We've got a chain of learning-toy shops that also sells to schools, and they want a quadcopter that children of about ten build themselves: a box of loose parts and a finished one-handed remote. Plan on 100,000 kits a year. The chain looks at returns every spring before it renews, so a class must be able to build the craft, take it apart and build it again without tools or glue, and a broken piece must be replaceable on its own.

The craft should fit a 150 mm square, stand no more than 40 mm high and weigh under 55 g. It flies on one 3.7 V lithium cell for six minutes and is charged without opening it. It should hold its height by itself, do flips at a button, carry lights for dusk and obey at 40 m. If it flies into a flat wall, the blades mustn't touch the wall. It will fall a metre onto hard floors all the time. There must be an off control that stops the motors even if the software hangs.

The remote should work in either hand and stay within 140 x 45 x 45 mm, stick included. It runs on two AAA cells (10.5 x 44.5 mm), because schools stock them. Those cells must be out of reach without a tool, and whatever fastens their door must not get lost. It all has to pass the electric toy standard, EN IEC 62115. We're plastics moulders with a small electronics line. Our toolroom can handle two slides in a mould at most, and we have hands to assemble the remote and the circuit boards, but not the craft.

## Design

**What four small rotors must lift**

I start with mass, because it sets everything else. Shells, guards and small mouldings come to about 18 g, four small motors 13 g, the cell with its leads 9.5 g, the board with its plugs 4.5 g and the propellers about 1 g. That is roughly 46 g, so each rotor carries 11.5 g in a hover. For flips I want well over that at full throttle.

I choose brushed coreless motors, 7 x 20 mm with a 1 mm shaft, driving 55 mm propellers directly. Brushless motors would last longer, but each needs a three-phase drive on a board that must fit between the rotors. How many hours the brushes last has to be tested, since the chain counts returns.

The propeller size needs checking both ways. The 150 mm square would admit about 64 mm. At the motor's rated torque, thrust falls as one over diameter, so that propeller would lift 14 % less. A 45 mm propeller must turn (55/45)² = 1.49 times as fast for the same lift. For the 21 g a rotor that I want at full throttle, that is 34,000 rpm, and the motor would need 3.7 x 34/48 + 1.2 x 0.97 = 3.8 V, more than the cell's 3.7.

A hover takes about 17,000 rpm and 0.9 A. The motor then needs 3.7 x 17/48 + 0.9 x 0.97 = 2.2 V, or 2 W, so four take 8 W, and the board's 60 mA another 0.2 W. A 300 mAh cell holds 1.11 Wh. With 80 % of it usable, that is 0.11 h, or 6.5 minutes.

At full throttle I estimate 21 g a rotor at 23,000 rpm and 1.5 A, so 84 g in all, 1.8 times the weight. That takes about 1.0 mN m, which is the motor's rating; it stalls at 2.8. A freshly charged cell gives 25 g at 1.8 A, a fifth over the rating; the motor's maker must allow that, or the controller must hold it to 1.5 A. The motor's own two bronze bushes carry the rotor.

The rotors stand in a 65 mm square, so the blade tips of neighbours pass 10 mm apart. Diagonal pairs turn the same way, and yaw comes from a difference in speed between the pairs.

**A frame that children can open**

The frame is two ABS shells with 1 mm walls, parted at the level of the arms. Wires and cell lie inside. Vents in the floor, the largest 19 x 6 mm, would cool the cell but let something thin touch it. A pierced pouch can catch fire, so the floor under the cell is closed; whether the cell stays cool enough in flight and on charge has to be tested.

Screws are ruled out by the brief. Snap hooks on the shells lose too: even a hook 5 mm long and 1 mm thick, longer than the arm is deep below the seam, strains 1.5 x 1 x 0.5/25 = 3 % for a 0.5 mm catch. ABS won't take that class after class.

Instead, each arm runs on beyond its motor as two half-round tips, one on each shell, and a tapered PP sleeve slides over the pair. Low pads on the tips spring the sleeve slightly oval, by 0.045 mm at each pad. The taper is 0.033 mm of radius per millimetre, so 1.4 mm of pull frees it. Four 1.5 mm pins locate the shells, with light crush lands that I put at about 10 N a pin, still to be measured. Notches in the waist take a fingernail.

Each motor presses into a cup in the lower shell, against five crush ribs. Three of them also carry its underside while the propeller is pushed on. A strap in the upper shell takes the thrust. With 0.25 N over a 7 mm span, and the shaft hole taken out of its width, the strap sees less than 2 MPa.

**One piece for leg and guard**

The craft needs legs, something that meets the wall first, and something to keep the sleeves on. Separate legs and rings would be eight pieces. Full rings also fail on room: at an outer radius of 32.9 mm they would cross at the 65 mm pitch.

So each arm gets one PP guard: a curved leg from under the motor, a post at the arm's end and an open hoop outside the propeller. Its socket takes the sleeve's end and traps it. Two flats on the tip stop it turning. A pin enters the cup's floor, where a barb hooks 0.44 mm over the edge.

Fitting it means bending the leg down 2.6 mm. Over 27 mm, with a leg 2.5 mm thick, that strains it about 1.3 %, easy for PP. Pushing the foot 0.5 mm toward the body lets it go.

The hoop reaches more than 45° to each side of the arm. A wall met square on touches it 5.3 mm before the blades. The blades clear the post by 2.2 mm and the hoop's thin end by 2.5 mm. The guards come in two hands, a sorting job for the child that I would rather have avoided.

**Current, charging and the off switch**

Full throttle on a full cell draws about 7.1 A, or nearly 1.8 A a motor. The cell is 7 x 20.5 x 32 mm and rated 30C, which is 9 A, and its plug is rated the same. It lies between foam pads under a perforated plate, which also carries the flight board.

It stays in the craft for charging. A keyed socket on the board's edge lies under an oval hole in the waist, and the charger is in the plug of the USB lead. That lead comes in the box. It gives 4.2 V and 0.3 A, so 300 mAh take an hour or a little more, and its far end has two unlike pins, 1 and 0.7 mm thick and 2 mm apart, on a nose that passes the 4.8 x 2.3 mm hole.

A switch that carried 7 A would be large. I use a 5.8 mm latching switch, good for 0.1 A, which works a MOSFET in the cell's plus. Letting the key up cuts motors and controller whatever the software does.

The flight board has an inertial sensor for balance and flips and a barometer under foam for height. Two white lamps belong behind the canopy's eyes, but aren't in the model yet. A 30 mm wire, a quarter wave at 2.4 GHz, is its antenna; a printed one would lie right over the cell.

Each motor has a pair of 0.7 mm leads. They rise beside the can, are pinched by forks in the arm and end in a keyed plug. One pip on arm and blades marks clockwise, two mark anticlockwise, and the leads' colours differ as well.

**A remote for one hand**

Two sticks need two thumbs. Here the remote senses its own tilt for pitch and roll, and one thumb stick gives climb and yaw. Everything on the face lies on the centre line, so either hand will do. A key at the nose commands flips.

Two ABS shells with 1.6 mm walls close on the board with five tapping screws; we assemble this part, so screws are fine. The AAA cells sit behind a cover with a tongue at one end and a necked screw at the other, which can't fall out.

**Moulds and order of building**

At this volume all plastic pieces are injection moulded. The four frame and remote shells part at their seams and need no slides, since all their openings are shut-offs. Guards and stick cap need two slides each.

The child lays the cell between its pads, presses in the plate, then the motors. The board follows, with its plugs, then the key and the upper shell, the sleeves, guards and propellers. Repairs run backwards, and a broken guard or propeller comes off alone.

**Check against the brief**

- 150 mm square, 40 mm high: the square is met at 131 mm; the height is 33 mm without the cover over the blades, to be checked with it.
- Under 55 g: about 46 g by estimate without that cover, to be weighed with it.
- Six minutes on one 3.7 V cell: 6.5 worked out for a hover at 46 g, to be tested; flips, lamps and the cover shorten it, so it must be worked out again with them.
- Charging unopened: provided for by the socket, its port and the lead in the box; how warm the cell gets is to be tested.
- Height hold, flips: provided for, to be tested in flight. Lights: open until the lamps are drawn.
- 40 m: to be tested.
- No tools or glue for rebuilding, pieces replaceable singly: provided for; whether ten-year-olds manage it and how many rebuilds the crushed ribs and lands stand are to be tested. The foam pads are self-adhesive and stay in place.
- Blades off a flat wall: met by 5.3 mm while the guard keeps its shape; a hard hit is to be tested.
- Falls of a metre: 0.046 x 9.81 x 1 = 0.45 J, possibly on one guard, to be tested.
- Off control: the key cuts the motors by circuit alone, but is out of reach in flight; whether that is enough must be asked of the chain.
- Remote within 140 x 45 x 45 mm: met, 124 x 40 mm and 40.5 mm high with the stick tilted; its controls lie on the centre line, for either hand.
- AAA cells behind a tool, fastener kept: met by a cross-head screw, whose 2 mm thread is held by the cover's 1.7 mm hole.
- EN IEC 62115: to be tested.
- Safe for children's fingers: missed, until the cover over the blades is worked out.
- Two slides at most: met, with two for guards and stick cap.
- 100,000 kits a year: cavities and cycle times are to be worked out.

Weak spots: four motors starting at once on a full cell draw an estimated 13.3 A for some milliseconds, above the cell plug's steady 9 A but within its 15 A burst; each motor's own plug, rated 2 A, then sees 3.3 A, for up to 2 ms. Unless its data cover that, the controller must ramp each start. Solder tails end only 0.3 mm above the plate, so their length must be checked. The hoops leave the rotors open toward the body, where a child's finger on its way to the power key can meet the blades. No kit may ship without a cover over the blades that stops such a finger and lifts off by hand for changing propellers; its height, its weight and what it costs in lift have to be worked out. The model doesn't have this cover yet. The fingernail notches in the waist, 5 x 1.2 mm, go right through the lower shell's 1 mm wall, so a wire pushed in aslant can still touch the cell's side. A rib behind each notch must bar that way before release; the model doesn't have these ribs yet either. The open eyes, 2 x 4.8 mm, also let a wire reach the cell's front end; a clear window must close each. At full tilt, the stick's dome leaves a gap of about 1.8 mm at one side of its opening; a longer skirt has to be worked out.

design.py (build123d, millimetres) builds the pieces and their assembly, and ends with product, the parts list, where each made piece names the folder of its shop programs. Its other words: bodies: what moves as one, the first standing still; joins: how the copies of a body hold; joints: a tree, each at 0 in the pose drawn; holds_by: the pair that keeps a setting, or hand, or load; flexible: thin and springy; stops: copies that meet at the end of a range; cables: drawn only; order: each copy with the way it comes from, and how far; show: about six seconds of the product at work; beside: lies by the product; yearly: how many are made in a year; spec: the ratings, loads, sizes and flows of such a product; drives: what moves each axis; balances: it walks, flies, swims or balances. Part 1 of 2:

FILE: design.py
"""CX 002 quadcopter kit, assembled, with its wand remote beside it. The nose points to -y."""
import math
from bisect import bisect
from functools import cache
from itertools import accumulate

from build123d import *


# ---- Craft: heights count from the seam between the shells
SEAM = 15.5  # above the floor
WALL = 1.0
PITCH = 65  # between neighbouring rotors
REACH = PITCH / math.sqrt(2)  # from the middle to a rotor
ARMS = {"front left": 315, "front right": 225, "rear right": 135, "rear left": 45}
CLOCKWISE = ("front left", "rear right")

# Coreless motor 720
MOTOR_D, MOTOR_L, SHAFT_D, SHAFT_OUT = 7, 20, 1, 5
MOTOR_Z = -10.1
MOTOR_AMPS = 2  # the controller's limit for each motor, and the rating of its plug
MOTOR_TOP = MOTOR_Z + MOTOR_L
LEAD_D, LEAD_EXIT = 0.7, (-2.3, 1.6)  # AWG 28 leads leave two bosses at the rim of the brush plate

# Lofted skins, as rows of (y, half width, height, fullness, lean of the sides)
CANOPY = ((-30.6, 0.8, 0.8, 2, 0.06), (-30.2, 2.3, 2.1, 2, 0.06), (-29.3, 3.9, 3.5, 2, 0.06), (-27.7, 5.5, 5, 2, 0.06), (-25, 7.6, 6.7, 2, 0.06), (-21, 10.2, 8.4, 1.95, 0.06),
          (-16.5, 12.2, 9.8, 1.95, 0.08), (-5, 13, 11.9, 2.4, 0.12), (6, 12.5, 12.5, 3.2, 0.12), (15, 11.8, 11.7, 4.4, 0.12), (24, 11.7, 9, 8, 0.12))
BROW = ((-24, 2.5, 0), (-10, 4.8, 0.45), (6, 7, 0.6), (24, 9.6, 1.2))  # y, x and height of two soft ridges that close in from the tail's corners toward the nose
BROW_W = 2.1
SPINE = ((-21, 1.6, 7.6, 2.4, 0.03), (-14, 2.8, 10.7, 2.6, 0.03), (-6, 3.8, 12.4, 3, 0.03), (6, 4.7, 13.1, 3.5, 0.03), (15, 4.7, 12.6, 3.5, 0.03), (24, 4.4, 11, 2.8, 0.03),
         (27.5, 3.3, 10.6, 2.6, 0.03), (29.7, 2.3, 10.1, 2.6, 0.03), (30.7, 1.5, 8.6, 2.3, 0.03), (31.1, 0.8, 5.5, 2, 0.03), (31.2, 0.4, 3, 2, 0.03))
BEAK = ((-32.2, 0.3, 0.35, 2, 0.06), (-31.2, 0.8, 0.8, 2, 0.06), (-29.4, 1.8, 1.7, 2, 0.06))
BELLY = ((-30.65, 0.4, 2, 2, 0.06), (-30.5, 1.3, 6, 2, 0.06), (-30.2, 2.3, 9, 2, 0.06), (-29.3, 3.9, 10.9, 2, 0.06), (-27.7, 5.5, 11.2, 2.1, 0.08), (-25, 7.6, 10.6, 2.6, 0.08),
         (-21, 10.2, 9.9, 4.2, 0.06), (-16.5, 11.6, 9.6, 10, 0.03), (-5, 11.7, 9.6, 9, 0.03), (24, 11.7, 9.6, 9, 0.03))  # the prow runs down into a round keel
NICHE = ((19, 4.7, 9, 3, 0.03), (24, 4.4, 9, 2.8, 0.03), (27.5, 3.3, 8.6, 2.6, 0.03), (29.7, 2.3, 7.8, 2.6, 0.03), (30.7, 1.5, 6.4, 2.3, 0.03), (31.1, 0.8, 4, 2, 0.03),
         (31.2, 0.4, 2.2, 2, 0.03))
END_LEAN, END_WALL, TAIL_R = 0.0012, 1.15, 0.7  # square ends: their draft for each mm from the middle, how much thicker their wall is, and their edge

# Each side's two arms and the shoulder between them are one wing. Arm: (station, half width, height, depth).
# Shoulder, from front to rear: x and y of its outer rim and of its inner rim, which lies in the body, its height and fullness above the seam, and its depth below
ARM = ((24, 4.5, 3.3, 3.7), (32, 3.7, 2.9, 3.4), (REACH - 1, 3.2, 2.7, 3.2))
WAIST_X = 15.4
SHOULDER = ((17.8, -11.2, 10.4, -19.4, 3.9, 2.3, 3.9), (15.7, -8.2, 5, -17, 4.9, 2.1, 4.1), (WAIST_X, -4.5, 2.5, -9.5, 5.4, 2.1, 4.1), (WAIST_X, 0, 2.5, 0, 5.3, 2.2, 4.1),
            (WAIST_X, 4.5, 3, 5.5, 4.9, 2.2, 4.1), (15.7, 8.2, 4.5, 11, 4.2, 2.4, 4.1), (17.8, 11.2, 9.3, 16.3, 3.5, 2.5, 3.9))
ARM_FULLNESS, WING_LEAN = 2.6, 0.04
WING_BLEND, POD_BLEND = (2, 2.4), 2  # the fillets between wing and body, outside and inside, and between arm and pod

# Motor pods, as rings of (height or depth, radius, reach toward the body, reach toward the tip), outside and inside
CAP_H, CUP_H = MOTOR_TOP + WALL, 13
CAP = (((-0.6, 6.58, 10.2, 10.4), (1.2, 6.4, 9.6, 9.7), (2.3, 5.85, 8.6, 8.5), (3.5, 5.42, 6.7, 6.6), (5.6, 5.2, 5.3, 5.3), (6.3, 4.95, 4.95, 4.95), (7.2, 4.2, 4.2, 4.2)),
       ((-0.6, 5.58, 8, 6.9), (0.9, 5.42, 7.6, 6.8), (1.9, 4.92, 6.8, 6.4), (3.2, 4.42, 5.3, 5.2), (5.1, 4.2, 4.25, 4.25), (5.6, 4, 4, 4), (6.4, 3.3, 3.3, 3.3)))
TIER_Z, TIER_R = 5, ((4.62, 4.48), (3.62, 3.53))
CUP = (((-0.6, 6.58, 11.6, 10.4), (1.2, 6.38, 11.3, 9.8), (2.6, 5.98, 10.6, 8.8), (4, 5.62, 9, 7.7), (5.5, 5.38, 7.4, 6.7), (8, 5.24, 6.1, 5.6), (10.7, 5.15, 5.8, 5.15), (CUP_H, 5.08, 5.7, 5.08)),
       ((-0.6, 5.58, 9, 6.9), (1, 5.38, 8.8, 6.8), (2.3, 4.98, 8.3, 6.6), (3.7, 4.62, 7.3, 6.2), (5.3, 4.38, 6.1, 5.5), (8, 4.24, 5.1, 4.6), (10.7, 4.15, 4.85, 4.15), (CUP_H - WALL, 4.11, 4.8, 4.11)))
CAP_EDGE, CUP_EDGE = (0.5, 0), (2.1, 1.1)  # the radius at their closed ends
POD_FLARE = (6, 9)  # the higher, the narrower a ring's reach, outside and inside; the leads rise in the reach toward the body
CAP_WINDOW_W, CAP_SILL, SILL_SLOPE, STRAP_W, STRAP_SLOPE, SHAFT_HOLE = 4.4, 7.2, 20, 3.4, 16, 1.5
CUP_WINDOW_W, CUP_LINTEL, CUP_SILL = 3, -2.6, -6
CUP_RIB_T, SEAT_RIBS, FLANK_RIBS = 1, (0, 90, -90), (147, -147)  # crush ribs, by their angle from the arm's tip
DUCT_X = -4.3  # the leads' way up the arm's side of each cup
CRUSH = 0.045  # how far each rib, land or barb of a press fit is crushed
CAP_CRUSH = 0.03  # less in the keys and the stick cap, which their shells also hold captive
DOWEL_CRUSH, DOWEL_LAND = 0.03, 0.35  # about 10 N a pin, so that shell and plate come off by hand

# Arm tips and their sleeves, from the motor's axis
TIP_ROOT, TIP_END, TIP_R0, TIP_R1 = 8, 32, 2.2, 1.45
SLEEVE_L, SLEEVE_R0, SLEEVE_WALL, SLEEVE_PLAY = 22, 3.15, 0.75, 0.08
TIP_PADS, TIP_PAD_L, TIP_PAD_W = (9, 22), 4, 0.8  # on each tip's crown: the sleeve springs oval over them
TIP_KEY_X, TIP_KEY_W = 30.1, 2  # two flats that key the guard
TABS = (((21.8, 4.5, 1.5), (35.6, 2.2, 1.1)), ((23.8, 4, 1.5), (35.6, 2.2, 1.1)))  # station, length and drop, along an arm's outer and its inner rim
GROOVE_AT, GROOVE_W, GROOVE_DEEP = 31.5, 1, 0.4
DOWEL_AT, DOWEL_D, DOWEL_L, BOSS_D = 27.5, 1.5, 1.7, 3.5
FORKS, FORK_GAP = ((22.5, 1.3), (33, 3)), 2 * LEAD_D - 0.1  # station and width of the prongs that pinch the leads below the seam
PRY_W, PRY_DEEP = 5, 1.2  # a notch in each side of the waist, for a nail under the upper shell or the plate
PIP_D, PIP_H, PIP_PITCH, ARM_PIP_AT, BLADE_PIP_AT = 1.1, 0.25, 2, 27, 6  # one pip on clockwise arms and blades, two on the others
EYE_X, EYE_Y, EYE_W, EYE_L, EYE_TURN = 7.1, -18, 2, 4.8, 10
PORT_X, PORT_Y, PORT_W, PORT_L = 13.1, -3.4, 2.3, 4.8  # the oval hole in the waist, over the charge socket

# Guard, from the motor's axis: rows along the leg's inner face, as (x, z, half width, thickness)
POST_X, POST_TOP, HOOP_R, HOOP_Z = 29.6, 18.2, 31.7, 14.7
LEG = ((1, -13.3, 2.1, 1.9), (8, -12.2, 2.4, 2.4), (16, -10.1, 2.9, 2.5), (23.5, -7.1, 3.35, 2.5), (27.2, -4.4, 3.45, 3), (29.1, -1.2, 3.5, 4.1),
       (POST_X, 3, 3.55, 4.9), (POST_X, HOOP_Z, 3.8, 5.4), (POST_X, POST_TOP + 1, 3.7, 5.2))
HOOP = ((-68, 30.7, 0.7, 0.7), (-58, 31.2, 1.2, 1.15), (-40, 31.5, 1.5, 1.45), (0, 32.2, 1.9, 1.7), (30, HOOP_R, 1.05, 1.3))  # angle, radius, half width, half height
HOOP_BLADE_T, HOOP_BLADE_H, HOOP_BLADE_L = 2.4, 3.5, 16.5
HOOP_SLOT_AT, HOOP_SLOT_L, HOOP_SLOT_W = 42, 10.5, 1.2
PAD_D, GUARD_PIN_D, GUARD_PIN_H, GUARD_PLAY = 7.4, 4.2, 2.6, 0.06
PIN_TOP_D, PIN_ROOF = 2.6, 1.3  # inside the cup the pin tapers, so that it passes the motor's lead bosses while its barb snaps
BARB_OUT, BARB_W, BARB_PLAY = 0.5, 1.6, 0.2  # hooks over the cup's floor; pushing the foot toward the body frees it
BARB_Z = WALL - CUP_H + BARB_PLAY
SOCKET_LAND, SOCKET_CRUSH = 0.5, 0.025  # three lands grip the sleeve, and two flats the tip
COLLAR_X, COLLAR_D = 26.6, 6.7
CHANNEL_W, CHANNEL_DEEP, CHANNEL_Z = 4.6, 3.6, 3.5
LEG_WINDOW_X, LEG_WINDOW_L, LEG_WINDOW_W = 24, 9, 3.5
POST_WINDOW_Z, POST_WINDOW_H, POST_WINDOW_W = 6.2, 3.6, 2.4

# Propeller: rows of (radius, half chord, slope, thickness)
PROP_D, HUB_D, HUB_H, HUB_Z, BLADE_Z = 55, 4.4, 4.3, 11.6, 2.3
CAMBER, NOSE_TO, TAPER_FROM, TRAILING_T = 0.05, 0.25, 0.7, 0.22  # the aerofoil, in shares of its chord, and its trailing edge; the mould fills no thinner blade
BLADE = ((1, 1.5, 0.4, 1), (5, 2.1, 0.44, 0.85), (10, 2.6, 0.42, 0.75), (16, 2.85, 0.36, 0.75), (22, 2.65, 0.3, 0.75), (26, 1.9, 0.26, 0.75), (PROP_D / 2, 0.7, 0.25, 0.55))

# Perforated plate, cell and flight board
PLATE_W, PLATE_L, PLATE_Z = 23.6, 24, -0.9
EAR_X, EAR_Y, EAR_D = 12.7, 10.5, 3
PLATE_TAB_W, PLATE_TAB_Y = 6.3, 21
PLATE_SLOTS_X, PLATE_SLOT_W, PLATE_SLOT_L, PLATE_SLOT_Y = (3.6, 8.5), 2.8, 9.2, 5.4
CELL_W, CELL_L, CELL_T, CELL_Y, CELL_Z = 20.5, 32, 7, 1, -8.55  # pouch 702030 with its protection board
CELL_PAD_W, CELL_PAD_L, CELL_PAD_T = 4, 20, 1  # foam that steadies the pouch and lets it swell
BULKHEAD_Y, BULKHEAD_TOP, TAIL_WALL_Y = -16, -4.6, 22.7  # the flat walls ahead of and behind the cell
END_PAD_W, END_PAD_H, END_PAD_Z, FRONT_PAD_T, REAR_PAD_T = 14, 3.5, -8.1, 1.5, 7  # foam on those walls takes packs from 30.5 to 33 long
BOARD_Z, BOARD_T, TAIL_L = 1.9, 0.8, 2.3  # solder tails end 0.3 above the plate
BOARD_TOP = BOARD_Z + BOARD_T
BOARD_HALF = ((7, -17), (12, -7), (12, 8.4), (10.1, 10.8), (10.1, 14), (4.6, 14), (4.6, 20.5))
PEGS, PEG_D, PEG_HOLE = ((-10.7, -4.6), (10.7, 4.6)), 1.2, 1.4
REST_X, REST_Y, REST_L = 11.1, 6.5, 4.5  # the board is gripped here
MOTOR_SOCKETS = {"front left": (6.5, -4.15, 180), "front right": (-6.5, -4.15, 180), "rear right": (-7.4, 10.5, 0), "rear left": (7.4, 10.5, 0)}  # x, y, turn
SOCKET_W, SOCKET_D, SOCKET_H, SOCKET_PITCH, PLUG_OUT = 4.25, 3.2, 4.2, 1.25, 0.7  # 1.25 mm wire-to-board series
JACK_W, JACK_L, JACK_H, JACK_DROP, JACK_FOOT = 2, 4.5, 0.8, 2.3, 3.9  # the charge socket hangs at the board's edge: its oval, its top and bottom from the board's face, and its foot
JACK_PITCH, JACK_PINS = 2, (1, 0.7)  # unlike pins key the lead's plug
CELL_SOCKET_W, CELL_SOCKET_L, CELL_SOCKET_H, CELL_SOCKET_Y, CELL_PITCH = 5.9, 7.6, 4.8, 13.1, 2  # 2.0 mm pitch, round pins, side entry
BAROMETER_AT, FOAM_W, FOAM_H = (0, -13), 4.6, 3
SWITCH_W, SWITCH_BODY_H, SWITCH_H, STEM_D, STROKE = 6, 3.5, 11, 3, 0.25  # tactile switch 6 x 6 x 11
LATCH_W, LATCH_BODY_H, LATCH_H, LATCH_ON, LATCH_STROKE = 5.8, 5, 11, 1, 1.5  # self-locking switch 5.8 x 5.8; it stays down by LATCH_ON
KEY_Y, KEY_W, KEY_FLANGE_W, KEY_FLANGE_H, KEY_H = 9, 5, 7, 1.2, 5
KEY_Z = BOARD_TOP + LATCH_H + WALL - KEY_H
# Solder tails, as their places about the part's origin, their diameter and their hole's, plus first
SOCKET_TAILS = (((-SOCKET_PITCH / 2, -0.45), (SOCKET_PITCH / 2, -0.45)), 0.32, 0.5)
CELL_TAILS = (((-CELL_PITCH / 2, 1.35), (CELL_PITCH / 2, 1.35)), 1, 1.2)
JACK_TAILS = (((-3.2, JACK_PITCH / 2), (-3.2, -JACK_PITCH / 2)), 0.6, 0.8)
LATCH_TAILS = (tuple((x, y) for x in (-2.25, 2.25) for y in (-2, 0, 2)), 0.6, 0.8)

# ---- Remote: x runs from the stick toward the nose, heights count from the floor
REMOTE_AT = (104, 28)
R_WALL, R_SEAM, R_FACE = 1.6, 15, 29
R_NOSE, R_TAIL, R_DOMES = 32, -89.5, (22, 19)
R_TOP = ((R_TAIL, 18.4, 11.5, 3, 0.03), (-55, 19.3, 13.4, 3.2, 0.03), (-44, 19.6, 14.6, 3.5, 0.03), (-25, 19.9, 15.6, 4, 0.03), (0, 20, 16, 4.2, 0.03),
         (R_NOSE, 20, 16, 4.2, 0.03))
R_BOTTOM = tuple((x, half, 16.5, 4.5, lean) for x, half, _, _, lean in R_TOP)
LIP_X0, LIP_X1, LIP_H, LIP_IN, LIP_PLAY, LIP_STAY_X = -84, 24, 1.2, 0.85, 0.08, -51  # the bottom's lip enters a rebate in the top
WELL_D, WELL_MOUTH_D, WELL_DEEP = 30, 25.4, 1.4
R_BOARD_Z, R_BOARD_T = 14.6, 1.2
R_BOARD_TOP = R_BOARD_Z + R_BOARD_T
R_BOARD_HALF = ((24.8, 9), (20, 14), (8, 16.6), (-47, 16.6))
R_PEGS, R_PEG_D, R_PEG_HOLE = ((4, -14), (-44, -9)), 2, 2.1  # locate the board
STICK_W, STICK_H, STICK_AXIS, POT_OUT, POT_W, POT_PINS_AT = 13, 11.2, 6.5, 9.7, 9.4, 8.73  # 13 mm thumb stick of the RKJXV pattern
LEVER_D, LEVER_FLATS, LEVER_L, LEVER_SEAT, STICK_TILT = 4, 3, 12, 7.5, 25  # from its pivot
PIVOT_Z = R_BOARD_TOP + STICK_AXIS
DOME_R, THUMB_D, THUMB_TOP_Z = 13, 17.6, 16.6
THUMB_RIM_Z = THUMB_TOP_Z - 1.3
FACE_KEYS_X, FACE_KEY_W, FACE_KEY_L, FACE_KEY_OUT = (-23, -34.8), 14.6, 8.8, 1.2
NOSE_KEY_W, NOSE_KEY_H, NOSE_KEY_X, NOSE_KEY_OUT = 13, 8.2, 26.4, 2.4
NOSE_KEY_Z, NOSE_SWITCH_X, ANGLED_AXIS = R_SEAM + 0.2 + NOSE_KEY_H / 2, 21, 4  # the right-angle switch's stem lies 4 above the board
LENS_X, LENS_W, LENS_L = -43.2, 7.4, 3
KEY_PLAY, KEY_LIFT = 0.2, 0.4  # round a key, and over its flange
FACE_KEY_FLANGE_Z = R_FACE - R_WALL - KEY_LIFT - R_BOARD_TOP - SWITCH_H  # above the switch's stem
KEY_HUB_D, KEY_HUB_L = 5.4, 3.2  # each key's socket on its switch's stem
SOUNDER_X, SOUND_SLOT_X, SOUND_SLOT_W, SOUND_SLOT_L, SOUND_PITCH = 10.5, 22, 1.8, 6.4, 3  # under the board and the nose
BOARD_SCREWS, TAIL_SCREW = ((18, 10), (18, -10), (-10, 13.2), (-10, -13.2)), (-79.5, 0)
SCREW_D, SCREW_L, SCREW_SEAT_Z = 2, 8, 13.4
BAY_X0, BAY_X1, BAY_W, BAY_TOP, BAY_WALL = -68, -18, 21.4, 12.2, 1.2  # two AAA cells
AAA_D, AAA_L, AAA_Y, AAA_Z = 10.3, 44.3, 5.3, 6.8
COVER_X0, COVER_X1, COVER_W, COVER_T, COVER_SLIDE, COVER_SCREW_X, TONGUE_W = -72.5, -16.5, 24, 1.4, 1.8, -13.2, 8
CAPTIVE_L, CAPTIVE_THREAD, NECK_D, NECK_HOLE, NECK_COLLAR_D, NECK_COLLAR_TOP = 10, 3.9, 1.4, 1.7, 3.4, 2  # the cover's necked screw
CONTACT_SLOT, CONTACT_H, BUTTON_OUT = 1, 10.7, 1.5
TAG_X, TAG_SLOT_W, TAG_SLOT_L = BAY_X1 - 0.58, 1, 2.6  # the contacts' tags pass through plated slots in the board

SKIRT = 0.4  # lofts begin so far beyond the seam, where they are cut off
LOW = (Align.CENTER, Align.CENTER, Align.MIN)
CELL_ENTRY = Pos(0, 0, CELL_SOCKET_H / 2) * Rot(-90, 0, 0)


# ---------------------------------------------------------------- lofted bodies
def even(rows, count, lead=3):
    """Rows at even steps of their first values, on curves that pass through the given ones and never overshoot."""
    steps = [math.dist(a[:lead], b[:lead]) for a, b in zip(rows, rows[1:])]
    rates = [[(v - u) / h for u, v in zip(a, b)] for a, b, h in zip(rows, rows[1:], steps)]
    slopes = [rates[0], *([2 * p * q / (p + q) if p * q > 0 else 0 for p, q in zip(a, b)] for a, b in zip(rates, rates[1:])), rates[-1]]
    out = []
    for i in range(count):
        s, k = i * sum(steps) / (count - 1), 0
        while k < len(steps) - 1 and s > steps[k]:
            s, k = s - steps[k], k + 1
        t, h = s / steps[k], steps[k]
        out.append([(1 + 2 * t) * (1 - t) ** 2 * a + t * (1 - t) ** 2 * h * p + t * t * (3 - 2 * t) * b + t * t * (t - 1) * h * q
                    for a, b, p, q in zip(rows[k], rows[k + 1], slopes[k], slopes[k + 1])])
    return out


def between(rows, x):
    """The row at x, on the straight line through the two nearest rows."""
    k = min(max(bisect([row[0] for row in rows], x), 1), len(rows) - 1)
    return [a + (b - a) * (x - rows[k - 1][0]) / (rows[k][0] - rows[k - 1][0]) for a, b in zip(rows[k - 1], rows[k])]


def neighbours(rows):
    return [(rows[max(k - 1, 0)], rows[min(k + 1, len(rows) - 1)]) for k in range(len(rows))]


def arch(half, high, n, lean, skirt=True, count=16):
    """Points (across, up) at even steps on a superellipse whose sides lean in. The skirt runs one step past its feet."""
    lean = min(lean * high, 0.5 * half)
    turns = [k * math.pi / 400 for k in range(401)]
    rise = [math.sin(t) ** (2 / n) if 0 < k < 400 else 0 for k, t in enumerate(turns)]
    fine = [((half - lean * r) * math.copysign(abs(math.cos(t)) ** (2 / n), math.cos(t)), high * r) for t, r in zip(turns, rise)]
    run = [0, *accumulate(map(math.dist, fine, fine[1:]))]
    step, points = run[-1] / count, [fine[0]]
    for k in range(1, count):
        i = bisect(run, k * step) - 1
        points.append(tuple(a + (b - a) * (k * step - run[i]) / (run[i + 1] - run[i]) for a, b in zip(fine[i], fine[i + 1])))
    points.append(fine[-1])
    foot = half + step * (half - points[1][0]) / points[1][1] * 0.6
    return [(foot, -step), *points, (-foot, -step)] if skirt else points


def closed_arch(points):
    return Wire([Edge.make_spline([Vector(p) for p in points], parameters=list(range(len(points)))), Edge.make_line(points[-1], points[0])])


def hull(rows, side, wall, domes, count, at):
    """A smooth half body along X, above (side 1) or below the seam, that runs a little past it. With wall: the room inside. domes: how deep each end is rounded."""
    rows = list(rows)
    for way, depth in zip((1, -1), domes):
        rows = rows[::way]
        rows = [(rows[0][0] + way * depth, *rows[0][1:]), *rows[1:]][::way]
    rows = [(x, half - wall * math.hypot(1, (b[1] - a[1]) / (b[0] - a[0]), lean), high - wall * math.hypot(1, (b[2] - a[2]) / (b[0] - a[0])), n, lean)
            for (x, half, high, n, lean), (a, b) in zip(rows, neighbours(rows))]
    for way, depth in zip((1, -1), domes):
        (x, half, high, n, lean), *rest = rows[::way]
        end = [(x - way * (depth - wall) * math.sqrt(1 - f * f), half * f, high * f, n, lean) for f in (0.15, 0.3, 0.45, 0.6, 0.72, 0.83, 0.92, 0.98, 1)]
        rows = (end + rest)[::way]
    return Solid.make_loft([at * closed_arch([(x * (1 - END_LEAN * z), y, side * z) for y, z in arch(*size)]) for x, *size in even(rows, count)])


def inset(rows, wall):
    """The rows of the room that a wall leaves in a body, wherever it is wide enough to core."""
    rows, room = even(rows, 240), []
    for y, _, _, n, lean in rows:
        near = [(row, math.sqrt(wall**2 - (row[0] - y) ** 2)) for row in rows if abs(row[0] - y) < wall]
        half, high = (min(row[k] - less * more for row, less in near) for k, more in ((1, 1.05), (2, 1)))
        if half > 0.5 and rows[0][0] + END_WALL * wall <= y <= rows[-1][0] - END_WALL * wall:
            room.append((y, half, high, n, lean))
    return room


def fuselage(rows, side, wall, count, points=16, rise=lambda x, y: 0):
    """A smooth half body along Y, above (side 1) or below the seam, that runs a little past it. With wall: the room inside. rise: what ridges add to its height."""
    section = lambda y, half, high, n, lean: [(x, z - SKIRT + rise(x, y) * z / high) for x, z in arch(half + lean * SKIRT, high + SKIRT, n, lean, count=points)]
    lofted = Solid.make_loft([closed_arch([(x, row[0] * (1 - END_LEAN * z), side * z) for x, z in section(*row)]) for row in even(inset(rows, wall) if wall else rows, count)])
    return lofted.cut(past_seam(side, SKIRT / 2))


def turned(points, axis=Axis.Z):
    """A solid of revolution from the corners (x, z) or (x, z, radius) of its half section."""
    with BuildPart() as part:
        with BuildSketch(Plane.XZ) as section:
            Polygon(*[p[:2] for p in points], align=None)
            for x, z, radius in (p for p in points if len(p) > 2 and p[2]):
                fillet(section.vertices().sort_by_distance((x, z, 0))[0], radius)
        revolve(axis=axis)
    return part.part


def block(x0, x1, y0, y1, z0, z1):
    return Solid.make_box(abs(x1 - x0), abs(y1 - y0), abs(z1 - z0), Plane((min(x0, x1), min(y0, y1), min(z0, z1))))


def post(x, y, z0, z1, d, draft=0.0):
    """A round post of diameter d at z0 that narrows by its draft toward z1."""
    plane, length = Plane((x, y, z0), z_dir=(0, 0, z1 - z0)), abs(z1 - z0)
    return Solid.make_cone(d / 2, d / 2 - length * math.tan(math.radians(draft)), length, plane) if draft else Solid.make_cylinder(d / 2, length, plane)


def pin(x, y, z0, z1, d, lead_in=0.25):
    """A pin from z0 whose end at z1 has a lead-in."""
    neck = z1 - math.copysign(lead_in, z1 - z0)
    return turned([(0, z0), (d / 2, z0), (d / 2, neck), (d / 2 - lead_in, z1), (0, z1)]).solid().translate((x, y, 0))


def gripping_bore(d, z0, z1, lead_in=0.3, land=0.4, crush=CRUSH):
    """A bore from its mouth at z0 to z1 for a pin of diameter d: it has play all round but for three narrow lands, which the pin crushes."""
    way, free = math.copysign(1, z1 - z0), d / 2 + 0.04
    with BuildPart() as bore:
        with BuildSketch(Plane.XY.offset(z0)):
            Circle(free)
            with PolarLocations(d / 2, 3, 15):
                Rectangle(d / 2, land, mode=Mode.SUBTRACT)
            Circle(d / 2 - crush)
        extrude(amount=z1 - z0)
        add(turned([(0, z0 - way * 0.1), (free + lead_in, z0 - way * 0.1), (d / 2 - 0.1, z0 + way * (lead_in + 0.1)), (0, z0 + way * (lead_in + 0.1))]))
    return bore.solid()


def pips(count, x, height):
    """The mark of a rotor's hand: pips from x outward, on a face whose height at x is height(x)."""
    return [post(u, 0, height(u) - 0.35, height(u) + PIP_H, PIP_D + 0.2, 15) for u in (x + k * PIP_PITCH for k in range(count))]


def pad(width, length, radius, z0, z1, draft=1.0):
    """A block with round corners, of that size at z0, that narrows by its draft toward z1."""
    less = abs(z1 - z0) * math.tan(math.radians(draft))
    with BuildPart() as part:
        for z, inset in ((z0, 0), (z1, less)):
            with BuildSketch(Plane.XY.offset(z)):
                RectangleRounded(width - 2 * inset, length - 2 * inset, radius - inset)
        loft(ruled=True)
    return part.part


def on_arms(*shapes):
    """Shapes drawn on an arm along +X, on all four arms."""
    return [shape.rotate(Axis.Z, angle) for angle in ARMS.values() for shape in shapes]


def four(x, y):
    return [(sx * x, sy * y) for sx in (1, -1) for sy in (1, -1)]


MOTORS = four(PITCH / 2, PITCH / 2)


# ---------------------------------------------------------------- the frame's skin
def tip_radius(x):
    return TIP_R0 + (TIP_R1 - TIP_R0) * (x - TIP_ROOT) / (TIP_END - 1 - TIP_ROOT)


def ring(z, radius, inward, outward, flare):
    """A circle that is drawn out toward the body and toward the tip."""
    turns = [math.radians(135 + 7.5 * k) for k in range(48)]
    reach = lambda c: radius * c + math.copysign(((outward if c > 0 else inward) - radius) * abs(c) ** flare, c)
    return Wire([Edge.make_spline([Vector(REACH + reach(math.cos(t)), radius * math.sin(t), z) for t in turns], periodic=True, parameters=list(range(49)))])


def pod(side, hollow):
    """A motor's cap or cup, which flares into its arm and its tip and ends in a seat for the sleeve; or the room in it."""
    rows = (CAP if side > 0 else CUP)[hollow]
    with BuildPart() as part:
        add(Solid.make_loft([ring(side * z, *size, POD_FLARE[hollow]) for z, *size in even(rows, 24, 2)]))
        add(past_seam(side, SKIRT / 2), mode=Mode.SUBTRACT)
        if not hollow:
            with BuildSketch(Plane.XZ):
                Polygon((REACH + TIP_ROOT - 0.05, -side), (REACH + TIP_ROOT - 0.15, side * 6), (99, side * 6), (99, -side), align=None)
            extrude(amount=9, both=True, mode=Mode.SUBTRACT)
        if side > 0:
            (foot, head), top = TIER_R[hollow], MOTOR_TOP if hollow else CAP_H
            add(turned([(0, TIER_Z), (foot, TIER_Z), (head, top, CAP_EDGE[hollow]), (0, top)]).translate((REACH, 0, 0)))
        else:
            fillet(part.faces().sort_by(Axis.Z)[0].edges(), CUP_EDGE[hollow])
    return part.part


def tip(side, wall):
    """The half-round spike beyond a motor, with its two pads and its keyed end, or the groove in it."""
    end, high = TIP_END - 10 * wall, SLEEVE_PLAY + CRUSH
    cone = lambda points: turned([(REACH + x, -side * r, radius) for x, r, radius in points], Axis.X)
    with BuildPart() as part:
        add(cone([(3.5, 0, 0), (3.5, tip_radius(3.5) - wall, 0), (end, tip_radius(end) - wall, 1 - wall / 2), (end, 0, 0)]))
        if not wall:
            for x in TIP_PADS:
                ramps = ((x - 0.3, -0.1), (x, high), (x + TIP_PAD_L, high), (x + TIP_PAD_L + 1.5, -0.1))
                ring = cone([(x - 0.3, 1, 0), *[(u, tip_radius(u) + rise, 0) for u, rise in ramps], (ramps[-1][0], 1, 0)])
                add(ring & block(0, 99, -TIP_PAD_W / 2, TIP_PAD_W / 2, 0, side * 9))
            add([block(REACH + TIP_KEY_X, 99, way * TIP_KEY_W / 2, way * 9, -9, 9) for way in (1, -1)], mode=Mode.SUBTRACT)
    return part.part


def past_seam(side, by):
    return block(-99, 99, -99, 99, -side * by, -side * 30)


def wing_rows(wall):
    """From the front motor to the rear one: the outer and the inner rim, moved in by the wall, and the other sizes of SHOULDER."""
    arm = [((station + half) / math.sqrt(2), (station - half) / math.sqrt(2), high, ARM_FULLNESS, deep) for station, half, high, deep in ARM]
    rows = [*[(a, -b, b, -a, *size) for a, b, *size in arm[::-1]], *SHOULDER, *[(a, b, b, a, *size) for a, b, *size in arm]]
    rows, moved = [(Vector(row[:2]), Vector(row[2:4]), *row[4:]) for row in even(rows, 61, 4)], []
    for (outer, inner, high, n, deep), (before, after) in zip(rows, neighbours(rows)):
        across = (outer - inner).normalized()
        square = [max(abs((after[k] - before[k]).normalized().cross(across).Z), 0.7) for k in (0, 1)]
        moved.append((outer - across * wall / square[0], inner + across * wall / square[1], high - wall, n, deep - wall))
    return moved


def wings(side, wall):
    """Both wings, or the room in them."""
    sections = []
    for outer, inner, high, n, deep in wing_rows(wall):
        points = arch((outer - inner).length / 2 + WING_LEAN * SKIRT, (high if side > 0 else deep) + SKIRT, n if side > 0 else ARM_FULLNESS, WING_LEAN)
        sections.append(closed_arch([(outer + inner) / 2 + (outer - inner).normalized() * u + Vector(0, 0, side * (z - SKIRT)) for u, z in points]))
    wing = Solid.make_loft(sections).cut(past_seam(side, SKIRT / 2))
    return [wing, wing.mirror(Plane.YZ)]


def brow_rise(x, y):
    _, middle, high = between(even(BROW, 40, 1), y)
    return max(high, 0) * sum(math.exp(-(((way * x - middle) / BROW_W) ** 2)) for way in (1, -1))


def valleys(part, x0, x1):
    """The creases that a wing makes with the body or with its pods, whose middles lie between x0 and x1 on either side."""
    return part.edges().filter_by(lambda edge: x0 < abs((edge @ 0.5).X) < x1 and abs((edge @ 0.5).Y) < x1 and WALL < abs((edge @ 0.5).Z) < 7)


@cache
def frame(side, wall=0.0):
    """The solid upper (side 1) or lower shell, or with wall the room in it."""
    with BuildPart() as part:
        add(fuselage(CANOPY, 1, wall, 40, 32, brow_rise) if side > 0 else fuselage(BELLY, -1, wall, 44, 24))
        add(wings(side, wall))
        fillet(valleys(part, 5, WAIST_X), WING_BLEND[wall > 0])
        add(on_arms(pod(side, wall > 0)))
        if not wall:
            fillet(valleys(part, 23, 28), POD_BLEND)
            fillet(part.faces().filter_by(GeomType.PLANE).sort_by_distance((0, CANOPY[-1][0], side * 4))[0].edges().sort_by(SortBy.LENGTH)[-1], TAIL_R)
        if side > 0:  # the groove across each arm, and the rib behind it
            reach = GROOVE_W / 2 + wall * 0.6
            add(Compound(on_arms(block(GROOVE_AT - reach, GROOVE_AT + reach, -6, 6, -0.15, 6))).cut(*wings(side, wall + GROOVE_DEEP)), mode=Mode.SUBTRACT)
        if side > 0 and not wall:
            add(fuselage(BEAK, 1, 0, 6))
        add(fuselage(SPINE, 1, wall, 44) if side > 0 else fuselage(NICHE, -1, wall, 16))
        add(on_arms(tip(side, wall)))
        add(past_seam(side, wall / 10), mode=Mode.SUBTRACT)
    return part.part


def tabs():
    """The tabs under the upper shell's arms, which enter between the lower shell's walls: their roots, and what hangs below the seam."""
    roots, tongues = [], []
    for rim, way in enumerate((1, -1)):
        for angle in (ARMS["front left"], ARMS["rear left"]):
            turned_back = [row[rim].rotate(Axis.Z, -angle) for row in wing_rows(WALL)]
            wall = sorted((p.X, abs(p.Y)) for p in turned_back if p.X > 17)
            for station, length, drop in TABS[rim]:
                (x0, y0), (x1, y1) = between(wall, station - 1), between(wall, station + 1)
                place = Pos(station, (y0 + y1) / 2 - 0.15) * Rot(0, 0, math.degrees(math.atan2(y1 - y0, x1 - x0)))
                root = pad(length + 0.2, 2.4, 0.3, 4.5, -drop, 1.5)
                with BuildPart() as tongue:
                    with BuildSketch(Plane.YZ):
                        Polygon((-2, 0), (-2, -drop), (-0.34 * drop, -drop), (-0.12, -drop / 2), (0, 0), align=None)
                    extrude(amount=length, both=True)
                    add(root, mode=Mode.INTERSECT)
                for shapes, shape in ((roots, place * root), (tongues, place * tongue.part)):
                    shape = (shape if (way > 0) == (angle > 180) else shape.mirror(Plane.XZ)).rotate(Axis.Z, angle)
                    shapes += [shape, shape.mirror(Plane.YZ)]
    return roots, tongues


def cup_windows():
    """The windows in the front and back of each cup: a groove down the inside, and what opens it from the outside."""
    sill = between(even(CUP[0], 60, 2), -CUP_SILL)[1:]
    inside = Solid.make_loft([ring(z, *[size + more for size in sill], POD_FLARE[0]) for z, more in ((CUP_SILL, 0.03), (1, 0.15))], ruled=True)

    def slot(z0, z1):
        with BuildPart() as part:
            with BuildSketch(Plane.XZ):
                Polygon((-CUP_WINDOW_W / 2, z0), (CUP_WINDOW_W / 2, z0), (CUP_WINDOW_W / 2 + 0.02 * abs(z1 - z0), z1), (-CUP_WINDOW_W / 2 - 0.02 * abs(z1 - z0), z1), align=None)
            extrude(amount=9, both=True)
        return part.part

    pairs = [(Pos(REACH, 0).position.rotate(Axis.Z, angle), inside.rotate(Axis.Z, angle)) for angle in ARMS.values()]
    return ([slot(CUP_SILL, 0.5).translate(motor) & cup for motor, cup in pairs],
            [lump for motor, cup in pairs for lump in slot(CUP_LINTEL, CUP_SILL + 0.02).translate(motor).cut(cup).solids()])


def cup_rib(inside, top, lead_in):
    """A rib that grips the can up to top; below the motor it reaches in to that radius."""
    can = MOTOR_D / 2 - CRUSH
    ledge = [(can, MOTOR_Z), (inside + 0.1, MOTOR_Z)] if inside < can else []
    with BuildPart() as rib:
        add(turned([(min(inside, can), -CUP_H), (6.2, -CUP_H), (6.2, top + lead_in), (5, top + lead_in), (can, top), *ledge]).rotate(Axis.Z, 180))
        add(pad(6, CUP_RIB_T + 0.3, 0.4, -CUP_H - 0.5, top + lead_in + 0.5, 1.3).translate((3.5, 0, 0)), mode=Mode.INTERSECT)
    return rib.part


def cup_ribs():
    """Three ribs carry the motor's brush plate, clear of its leads and the guard's barb; two more flank the leads' channel. All grip the can."""
    seats = [cup_rib(GUARD_PIN_D / 2 + (0.25 if turn else BARB_OUT + 0.1), MOTOR_Z + 2.8, 3).rotate(Axis.Z, turn) for turn in SEAT_RIBS]
    flanks = [cup_rib(MOTOR_D / 2, MOTOR_Z + 2, 2.4).rotate(Axis.Z, turn) for turn in FLANK_RIBS]
    return on_arms(*[rib.translate((REACH, 0, 0)) for rib in seats + flanks])


def lead_forks():
    return on_arms(*[pad(1.1, width + 0.1, 0.3, -3.2, -0.2).translate((x, way * (FORK_GAP + width) / 2, 0)) for x, width in FORKS for way in (1, -1)])


def pry_notches():
    return [pad(3, PRY_W, 0.5, 0, -PRY_DEEP, 5).translate((way * WAIST_X, 0, 0)) for way in (1, -1)]


def floor_openings():
    """The holes for the guards' pins; under the cell the floor is closed."""
    with BuildPart() as openings:
        with BuildSketch(Plane.XY.offset(-CUP_H - 0.3)):  # long enough to pass the barb
            with PolarLocations(REACH - BARB_OUT / 2, len(ARMS), min(ARMS.values())):
                SlotCenterToCenter(BARB_OUT, GUARD_PIN_D + 2 * GUARD_PLAY)
        extrude(amount=WALL + 0.6)
    return openings.solids()


@cache
def make_lower_shell():
    bosses = on_arms(post(DOWEL_AT, 0, -4, 0.5, BOSS_D)) + [post(x, y, -4, PLATE_Z, BOSS_D) for x, y in four(EAR_X, EAR_Y)]
    bulkhead = pad(30, WALL + 0.1, 0.3, CELL_Z - 2, BULKHEAD_TOP, 0.6).translate((0, BULKHEAD_Y - WALL / 2, 0))
    hole = gripping_bore(DOWEL_D, 0, -DOWEL_L - 0.2, lead_in=0.15, land=DOWEL_LAND, crush=DOWEL_CRUSH)
    dowel_holes = on_arms(hole.translate((DOWEL_AT, 0, 0))) + [hole.translate((x, y, PLATE_Z)) for x, y in four(EAR_X, EAR_Y)]
    with BuildPart() as room:
        add(frame(-1, WALL))
        add([*cup_ribs(), *bosses, *lead_forks(), bulkhead], mode=Mode.SUBTRACT)
    grooves, mouths = cup_windows()
    with BuildPart() as shell:
        add(frame(-1))
        add(room.part, mode=Mode.SUBTRACT)
        add([*grooves, *dowel_holes, *floor_openings(), *pry_notches()], mode=Mode.SUBTRACT)
        add(mouths, mode=Mode.SUBTRACT)
    return shell.part


def cap_windows():
    """The low windows in front of and behind the strap over each motor; their sills slope outward."""
    near, far, bore = STRAP_W / 2, STRAP_W / 2 + 3.6, MOTOR_D / 2 - 0.2
    fall = 3 * math.tan(math.radians(SILL_SLOPE))
    with BuildPart() as window:
        with BuildSketch(Plane.XY.offset(CAP_SILL - fall)):
            Polygon((-CAP_WINDOW_W / 2 + 0.3, near), (CAP_WINDOW_W / 2 - 0.3, near), (CAP_WINDOW_W / 2 + 0.3, far), (-CAP_WINDOW_W / 2 - 0.3, far), align=None)
        extrude(amount=CAP_H - CAP_SILL + fall + 0.5, taper=-1)
        add(turned([(0, 0), (bore + 3, 0), (bore + 3, CAP_SILL - fall), (bore, CAP_SILL), (0, CAP_SILL)]), mode=Mode.SUBTRACT)
    return [window.part.rotate(Axis.Z, turn).translate((x, y, 0)) for x, y in MOTORS for turn in (0, 180)]


def cap_bevels():
    """The top of each cap falls away on both sides of its strap."""
    with BuildPart() as bevel:
        with BuildSketch(Plane.YZ):
            slope = math.tan(math.radians(STRAP_SLOPE))
            Polygon((STRAP_W / 2 - 0.7, CAP_H + slope), (5, CAP_H + slope), (5, CAP_H - slope * (4.7 - STRAP_W / 2)), align=None)
        extrude(amount=5, both=True)
    return [bevel.part.rotate(Axis.Z, turn).translate((x, y, 0)) for x, y in MOTORS for turn in (0, 180)]


def arm_pips():
    crown = lambda x: between(ARM, x)[2]
    return [pip.rotate(Axis.Z, angle) for name, angle in ARMS.items() for pip in pips(1 if name in CLOCKWISE else 2, ARM_PIP_AT, crown)]


def canopy_openings():
    """The eyes, the charge port, the power key's hole and the holes for the motor shafts."""
    with BuildPart() as openings:
        with BuildSketch(Plane.XY.offset(2.5)):
            with Locations([Location((way * EYE_X, EYE_Y), -way * EYE_TURN) for way in (1, -1)]):
                Ellipse(EYE_W / 2, EYE_L / 2)
        extrude(amount=6.5)
        with BuildSketch(Plane.XY.offset(0.3)):
            with Locations((PORT_X, PORT_Y)):
                SlotOverall(PORT_L, PORT_W, rotation=90)
        extrude(amount=7, taper=-0.7)
        with BuildSketch(Plane.XY.offset(KEY_Z + 1)):
            with Locations((0, KEY_Y)):
                RectangleRounded(KEY_W + 2 * KEY_PLAY, KEY_W + 2 * KEY_PLAY, 1 + KEY_PLAY)
        extrude(amount=3.2)
        add([post(x, y, MOTOR_TOP - 0.3, CAP_H + 0.3, SHAFT_HOLE) for x, y in MOTORS])
    return openings.solids()


@cache
def make_upper_shell():
    roots, tongues = tabs()
    board_ribs = [block(x, x * 1.4, y - 0.5, y + 0.5, BOARD_TOP, 7) for x, y in four(REST_X, REST_Y)]
    with BuildPart() as room:
        add(frame(1, WALL))
        add(on_arms(post(DOWEL_AT, 0, 4, -0.5, 2.6, 2)) + board_ribs + roots, mode=Mode.SUBTRACT)
    with BuildPart() as shell:
        add(frame(1))
        add(room.part, mode=Mode.SUBTRACT)
        add([*tongues, *on_arms(pin(DOWEL_AT, 0, 0, -DOWEL_L, DOWEL_D)), *arm_pips()])
        add(cap_bevels(), mode=Mode.SUBTRACT)
        add([*cap_windows(), *canopy_openings()], mode=Mode.SUBTRACT)
    return shell.part


# ---------------------------------------------------------------- guards, sleeves and propellers
def sleeve_radius(z):
    return tip_radius(TIP_ROOT + z) + SLEEVE_PLAY + SLEEVE_WALL


def make_sleeve():
    """Slides up to the pod and clamps the two half-round tips of an arm together on their pads. Its axis is z, the wide end at 0."""
    bore0, bore1 = (tip_radius(TIP_ROOT + z) + SLEEVE_PLAY for z in (0.5, SLEEVE_L))
    with BuildPart() as sleeve:
        add(turned([(bore0 + 0.2, 0), (SLEEVE_R0, 0), (sleeve_radius(6), 6, 30), (sleeve_radius(SLEEVE_L), SLEEVE_L, 0.2), (bore1, SLEEVE_L), (bore0, 0.5)]))
    return sleeve.part


def leg_rows():
    return even(LEG, 30, 2)


def leg():
    rows, sections = leg_rows(), []
    for k, (x, z, half, thick) in enumerate(rows):
        a, b = rows[max(k - 1, 0)], rows[min(k + 1, len(rows) - 1)]
        out = Vector(b[1] - a[1], 0, a[0] - b[0]).normalized()
        sections.append(closed_arch([Vector(x, y, z) + out * depth for y, depth in arch(half, thick, 3.5, 0.03, skirt=False, count=12)]))
    return Solid.make_loft(sections)


def hoop():
    sections = []
    for angle, radius, half_w, half_h in even(HOOP, 15, 1):
        out = Vector(1, 0, 0).rotate(Axis.Z, angle)
        sections.append(Wire.make_ellipse(half_h, half_w, Plane(out * radius + Vector(0, 0, HOOP_Z), x_dir=(0, 0, -1), z_dir=out.cross(Vector(0, 0, -1)))))
    return Solid.make_loft(sections)


def hoop_blade():
    """The flat end of the hoop."""
    inside, outside, z = HOOP_R - HOOP_BLADE_T / 2, HOOP_R + HOOP_BLADE_T / 2, HOOP_BLADE_H / 2
    with BuildPart() as blade:
        add(turned([(inside, HOOP_Z - z, 0.6), (outside, HOOP_Z - z, 0.6), (outside, HOOP_Z + z, 0.6), (inside, HOOP_Z + z, 0.6)]).rotate(Axis.Z, 180))
        with BuildSketch(Plane.YZ):
            with Locations((0, HOOP_Z)):
                SlotOverall(HOOP_BLADE_L, HOOP_BLADE_H + 0.4)
        extrude(amount=2 * HOOP_R, mode=Mode.INTERSECT)
    return blade.part.rotate(Axis.Z, HOOP_SLOT_AT)


def guard_socket():
    """Takes the sleeve's end on three lands, and the tip between two flats; the tip stops on its floor."""
    start, step, floor = COLLAR_X - 1, TIP_ROOT + SLEEVE_L + 0.25, TIP_END + 0.02
    bore = lambda play: turned([(start, 0), (start, sleeve_radius(COLLAR_X - TIP_ROOT) + 0.35), (COLLAR_X, sleeve_radius(COLLAR_X - TIP_ROOT) + 0.3),
                                (COLLAR_X + 0.6, sleeve_radius(COLLAR_X + 0.6 - TIP_ROOT) + play), (step, sleeve_radius(step - TIP_ROOT) + play), (step, 0)], Axis.X)
    flat = TIP_KEY_W / 2 - SOCKET_CRUSH
    with BuildPart() as key:
        with BuildSketch():
            Polygon(*[(x, way * y) for way in (1, -1) for x, y in ((step - 0.1, flat + 0.4), (step + 0.3, flat), (floor, flat))[::way]], align=None)
        extrude(amount=3, both=True)
        add(turned([(step - 1, 0), (step - 1, tip_radius(step) + 0.2), (floor + 1, tip_radius(floor) + 0.1), (floor + 1, 0)], Axis.X), mode=Mode.INTERSECT)
    with BuildPart() as socket:
        add(bore(GUARD_PLAY))
        lands = [block(COLLAR_X + 0.3, step + 1, -SOCKET_LAND / 2, SOCKET_LAND / 2, 1, 4).cut(bore(-SOCKET_CRUSH)).rotate(Axis.X, turn) for turn in (0, 120, 240)]
        add(lands, mode=Mode.SUBTRACT)
        add(key.part)
    return socket.part

def post_hollows():
    """The channel in a guard's post, the window in its back, and the socket for sleeve and tip."""
    with BuildPart() as hollows:
        with BuildSketch(Plane.YZ.offset(POST_X - 1)):
            with Locations((0, CHANNEL_Z + 10)):
                RectangleRounded(CHANNEL_W + 0.1, 20, 1.2)
        extrude(amount=CHANNEL_DEEP + 1, taper=2)
        with BuildSketch(Plane.YZ.offset(POST_X)):
            with Locations((0, POST_WINDOW_Z)):
                SlotOverall(POST_WINDOW_H, POST_WINDOW_W, rotation=90)
        extrude(amount=6, taper=1)
        add(guard_socket())
    return hollows.solids()


def barb():
    """Its end is as round as the pin, to pass the slot in the cup's floor, and has a lead-in."""
    rim, top = GUARD_PIN_D / 2, GUARD_PIN_H - CUP_H
    with BuildPart() as hook:
        add(turned([(0, BARB_Z), (rim, BARB_Z), (rim - 0.03, BARB_Z + 0.2), (rim - 0.7, top - 0.4), (0, top - 0.15)]).rotate(Axis.Z, 180).translate((BARB_OUT, 0, 0)))
        add(block(BARB_OUT + 0.2, PAD_D, -BARB_W / 2, BARB_W / 2, -CUP_H, top), mode=Mode.INTERSECT)
    return hook.part


def barb_window():
    """Through the foot, up to the barb's flat underside."""
    return block(GUARD_PIN_D / 2 - 0.2, GUARD_PIN_D / 2 + BARB_OUT + 0.4, -BARB_W / 2 - 0.1, BARB_W / 2 + 0.1, -SEAM - 0.1, BARB_Z)


def hoop_slot(hand):
    """The slot in the hoop's blade, drawn along the arm."""
    middle = Vector(HOOP_R, 0, 0).rotate(Axis.Z, HOOP_SLOT_AT)
    with BuildPart() as slot:
        with BuildSketch(Plane.YZ.offset(middle.X - 7)):
            with Locations((hand * middle.Y, HOOP_Z)):
                SlotOverall(HOOP_SLOT_L * middle.X / HOOP_R + 0.6, HOOP_SLOT_W - 0.15)
        extrude(amount=14, taper=-0.6)
    return slot.part


@cache
def make_guard_a():
    """Landing leg, post and hoop in one. The motor's axis is z, the arm points along x."""
    with BuildPart() as guard:
        add(leg())
        with BuildSketch(Plane.XZ) as crown:  # the post's top is rounded toward the propeller and slopes outward
            Polygon((POST_X - 0.5, POST_TOP - 2.2), (POST_X + 0.9, POST_TOP), (POST_X + 6, POST_TOP - 2), (POST_X + 6, POST_TOP + 5), (POST_X - 0.5, POST_TOP + 5), align=None)
            fillet(crown.vertices().sort_by_distance((POST_X + 0.9, POST_TOP, 0))[0], 1.5)
        extrude(amount=5, both=True, mode=Mode.SUBTRACT)
        with BuildSketch(Plane.XY.offset(-SEAM)):
            with Locations((LEG_WINDOW_X, 0)):
                SlotOverall(LEG_WINDOW_L + 0.3, LEG_WINDOW_W + 0.3)
        extrude(amount=SEAM - COLLAR_D / 2 - 0.3, taper=1, mode=Mode.SUBTRACT)
        add(turned([(COLLAR_X, 0), (COLLAR_X, COLLAR_D / 2 - 0.05, 0.3), (POST_X + 0.2, COLLAR_D / 2), (POST_X + 0.2, 0)], Axis.X))
        add(hoop())
        add(hoop_blade())
        add(turned([(1.2, -SEAM), (PAD_D / 2 - 0.05, -SEAM, 0.8), (PAD_D / 2, -CUP_H - 0.02), (GUARD_PIN_D / 2, -CUP_H - 0.02),
                    (GUARD_PIN_D / 2, -CUP_H + WALL), (PIN_TOP_D / 2, -CUP_H + GUARD_PIN_H, 0.6), (0, -CUP_H + GUARD_PIN_H), (0, -SEAM)]).rotate(Axis.Z, 180))
        add(barb())
        add([post(0, 0, -SEAM - 0.1, -CUP_H + GUARD_PIN_H - PIN_ROOF, 2.3, 1.5), barb_window()], mode=Mode.SUBTRACT)
        add(post_hollows(), mode=Mode.SUBTRACT)
        add(hoop_slot(1), mode=Mode.SUBTRACT)
    return guard.part


def make_guard_b():
    with BuildPart() as guard:
        add(make_guard_a())
        mirror(about=Plane.XZ, mode=Mode.REPLACE)
    return guard.part


def blade_rows():
    return even(BLADE, 20, 2)


def camber_line(half, slope, share):
    """The (y, z) of a blade's mean line, at that share of the chord from the leading edge."""
    y = half * (1 - 2 * share)
    return y, BLADE_Z + slope * y + 8 * CAMBER * half * share * (1 - share)


def aerofoil(radius, half, slope, thick):
    """A cambered section with an elliptic nose, which tapers to a thin trailing edge. thick counts square to the mean line."""
    points = []
    for k in range(-14, 15):
        share = (k / 14) ** 2
        y, z = camber_line(half, slope, share)
        nose, tail = 1 - min(share / NOSE_TO, 1), max(share - TAPER_FROM, 0) / (1 - TAPER_FROM)
        across = thick * math.sqrt(1 - nose**2) - (thick - TRAILING_T) * tail**1.5
        points.append((radius, y, z + math.copysign(across / 2, k) * math.hypot(1, slope - 4 * CAMBER * (1 - 2 * share))))
    return closed_arch(points)


@cache
def propeller(marks):
    """Lifts when it turns anticlockwise, seen from above; marks: the pips on each blade."""
    def back(x):
        _, half, slope, thick = min(blade_rows(), key=lambda row: abs(row[0] - x))
        return camber_line(half, slope, 0.5)[1] + thick * math.hypot(1, slope) / 2

    with BuildPart() as blade:
        add(Solid.make_loft([aerofoil(*row) for row in blade_rows()]))
        add(pips(marks, BLADE_PIP_AT, back))
    with BuildPart() as part:
        add(turned([(0, 0), (HUB_D / 2 - 0.02, 0, 0.5), (HUB_D / 2, BLADE_Z), (HUB_D / 2 - 0.02, HUB_H, 0.9), (0, HUB_H)]).rotate(Axis.Z, 90))
        add([blade.part, blade.part.rotate(Axis.Z, 180)])
        add(gripping_bore(SHAFT_D, 0, MOTOR_TOP + SHAFT_OUT - HUB_Z), mode=Mode.SUBTRACT)
    return part.part


def make_propeller_ccw():
    with BuildPart() as part:
        add(propeller(marks=2))
    return part.part


def make_propeller_cw():
    with BuildPart() as part:
        add(propeller(marks=1))
        mirror(about=Plane.XZ, mode=Mode.REPLACE)
    return part.part


# ---------------------------------------------------------------- plate, key and board
def make_plate():
    """Holds the cell down and carries the flight board."""
    top = PLATE_Z + WALL
    with BuildPart() as plate:
        with BuildSketch(Plane.XY.offset(PLATE_Z)) as plan:
            Rectangle(PLATE_W, PLATE_L)
            with Locations((0, EAR_Y), (0, -EAR_Y)):
                SlotOverall(2 * EAR_X + EAR_D, EAR_D)
            with Locations((0, PLATE_TAB_Y / 2)):
                RectangleRounded(PLATE_TAB_W, PLATE_TAB_Y, 1)
            with Locations([place for x in PLATE_SLOTS_X for place in four(x, PLATE_SLOT_Y)]):
                RectangleRounded(PLATE_SLOT_W, PLATE_SLOT_L, 1.1, mode=Mode.SUBTRACT)
        extrude(amount=WALL)
        add([pin(x, y, top, PLATE_Z - DOWEL_L, DOWEL_D) for x, y in four(EAR_X, EAR_Y)])
        with BuildSketch(Plane.XY.offset(top)):  # rails under the board
            with Locations(four(REST_X, REST_Y + 1 - REST_L / 2)):
                RectangleRounded(1.3, REST_L, 0.4)
            with Locations((0, PLATE_TAB_Y - 1)):
                RectangleRounded(PLATE_TAB_W - 1, 1.2, 0.3)
            with Locations((0, KEY_Y)):
                RectangleRounded(1.2, 4, 0.3)
        extrude(amount=BOARD_Z - top)
        add([pin(x, y, top, BOARD_TOP + 0.1, PEG_D, 0.2) for x, y in PEGS])
    return plate.part


def make_power_key():
    with BuildPart() as key:
        add(pad(KEY_FLANGE_W, KEY_FLANGE_W, 1.4, 0, KEY_FLANGE_H))
        add(pad(KEY_W + 0.1, KEY_W + 0.1, 1.05, KEY_FLANGE_H, KEY_H))
        fillet(key.faces().sort_by(Axis.Z)[-1].edges(), 0.4)
        add(gripping_bore(STEM_D, 0, KEY_H - WALL, lead_in=0.7, crush=CAP_CRUSH), mode=Mode.SUBTRACT)
    return key.part


def flight_board_outline():
    with BuildSketch() as plan:
        Polygon(*BOARD_HALF, *[(-x, y) for x, y in BOARD_HALF[::-1]], align=None)
        fillet(plan.vertices().filter_by(lambda v: v.Y < -6), 5)
        fillet(plan.vertices().filter_by(lambda v: v.Y > 8), 0.8)
    return plan.sketch


def make_flight_board():
    parts = [(Pos(x, y) * Rot(0, 0, turn), SOCKET_TAILS) for x, y, turn in MOTOR_SOCKETS.values()]
    parts += [(Pos(0, CELL_SOCKET_Y), CELL_TAILS), (Pos(PORT_X, PORT_Y), JACK_TAILS), (Pos(0, KEY_Y), LATCH_TAILS)]
    with BuildPart() as board:
        extrude(flight_board_outline(), amount=BOARD_T, dir=(0, 0, 1))
        add([post(x, y, -1, 2, PEG_HOLE) for x, y in PEGS], mode=Mode.SUBTRACT)
        add([place * post(x, y, -1, 2, hole) for place, (spots, _, hole) in parts for x, y in spots], mode=Mode.SUBTRACT)
    return board.part


# ---------------------------------------------------------------- remote
@cache
def wand(side, wall=0.0):
    """The solid top (side 1) or bottom shell of the remote, or with wall the room in it. Face and back are flat."""
    flat = (R_FACE if side > 0 else 0) - side * wall
    with BuildPart() as part:
        add(hull(R_TOP if side > 0 else R_BOTTOM, side, wall, R_DOMES, 40, Plane.XY.offset(R_SEAM)))
        add(block(-99, 99, -30, 30, flat, R_SEAM - side * wall / 20), mode=Mode.INTERSECT)
    return part.part


def seam_band(wall, high, more=0.0):
    """What lies inside that wall just above the seam, along the lip and so much more at each end."""
    return wand(1, wall) & block(LIP_X0 - more, LIP_X1 + more, -30, 30, R_SEAM, R_SEAM + high)


def stick_well(wall):
    """The dish round the stick; with wall, the dish's underside."""
    mouth, lip = WELL_MOUTH_D / 2, R_FACE - WELL_DEEP
    return turned([(0, lip - wall), (mouth + wall / 4, lip - wall), (WELL_D / 2 + wall / 4, R_FACE - wall), (WELL_D / 2 + wall / 4, R_FACE + 1), (0, R_FACE + 1)])


def nose_notch():
    top = NOSE_KEY_Z + NOSE_KEY_H / 2 + KEY_PLAY
    return pad(12, NOSE_KEY_W + 2 * KEY_PLAY + 0.2, 0.5, R_SEAM, top).translate((NOSE_KEY_X + 5.3, 0, 0))


def oval(width, length, z0, z1, draft=1.0):
    """An oval block, wide along y."""
    return pad(length, width, length / 2 - 0.05, z0, z1, draft)


def face_openings():
    """For the stick, the two keys and the lens."""
    with BuildPart() as openings:
        add(post(0, 0, R_FACE - WELL_DEEP - R_WALL - 0.3, R_FACE - WELL_DEEP + 0.2, WELL_MOUTH_D))
        with BuildSketch(Plane.XY.offset(R_FACE - R_WALL - 0.3)):
            with Locations([(x, 0) for x in FACE_KEYS_X]):
                SlotOverall(FACE_KEY_W + 2 * KEY_PLAY, FACE_KEY_L + 2 * KEY_PLAY, rotation=90)
            with Locations((LENS_X, 0)):
                SlotOverall(LENS_W, LENS_L, rotation=90)
        extrude(amount=R_WALL + 0.6)
    return openings.solids()
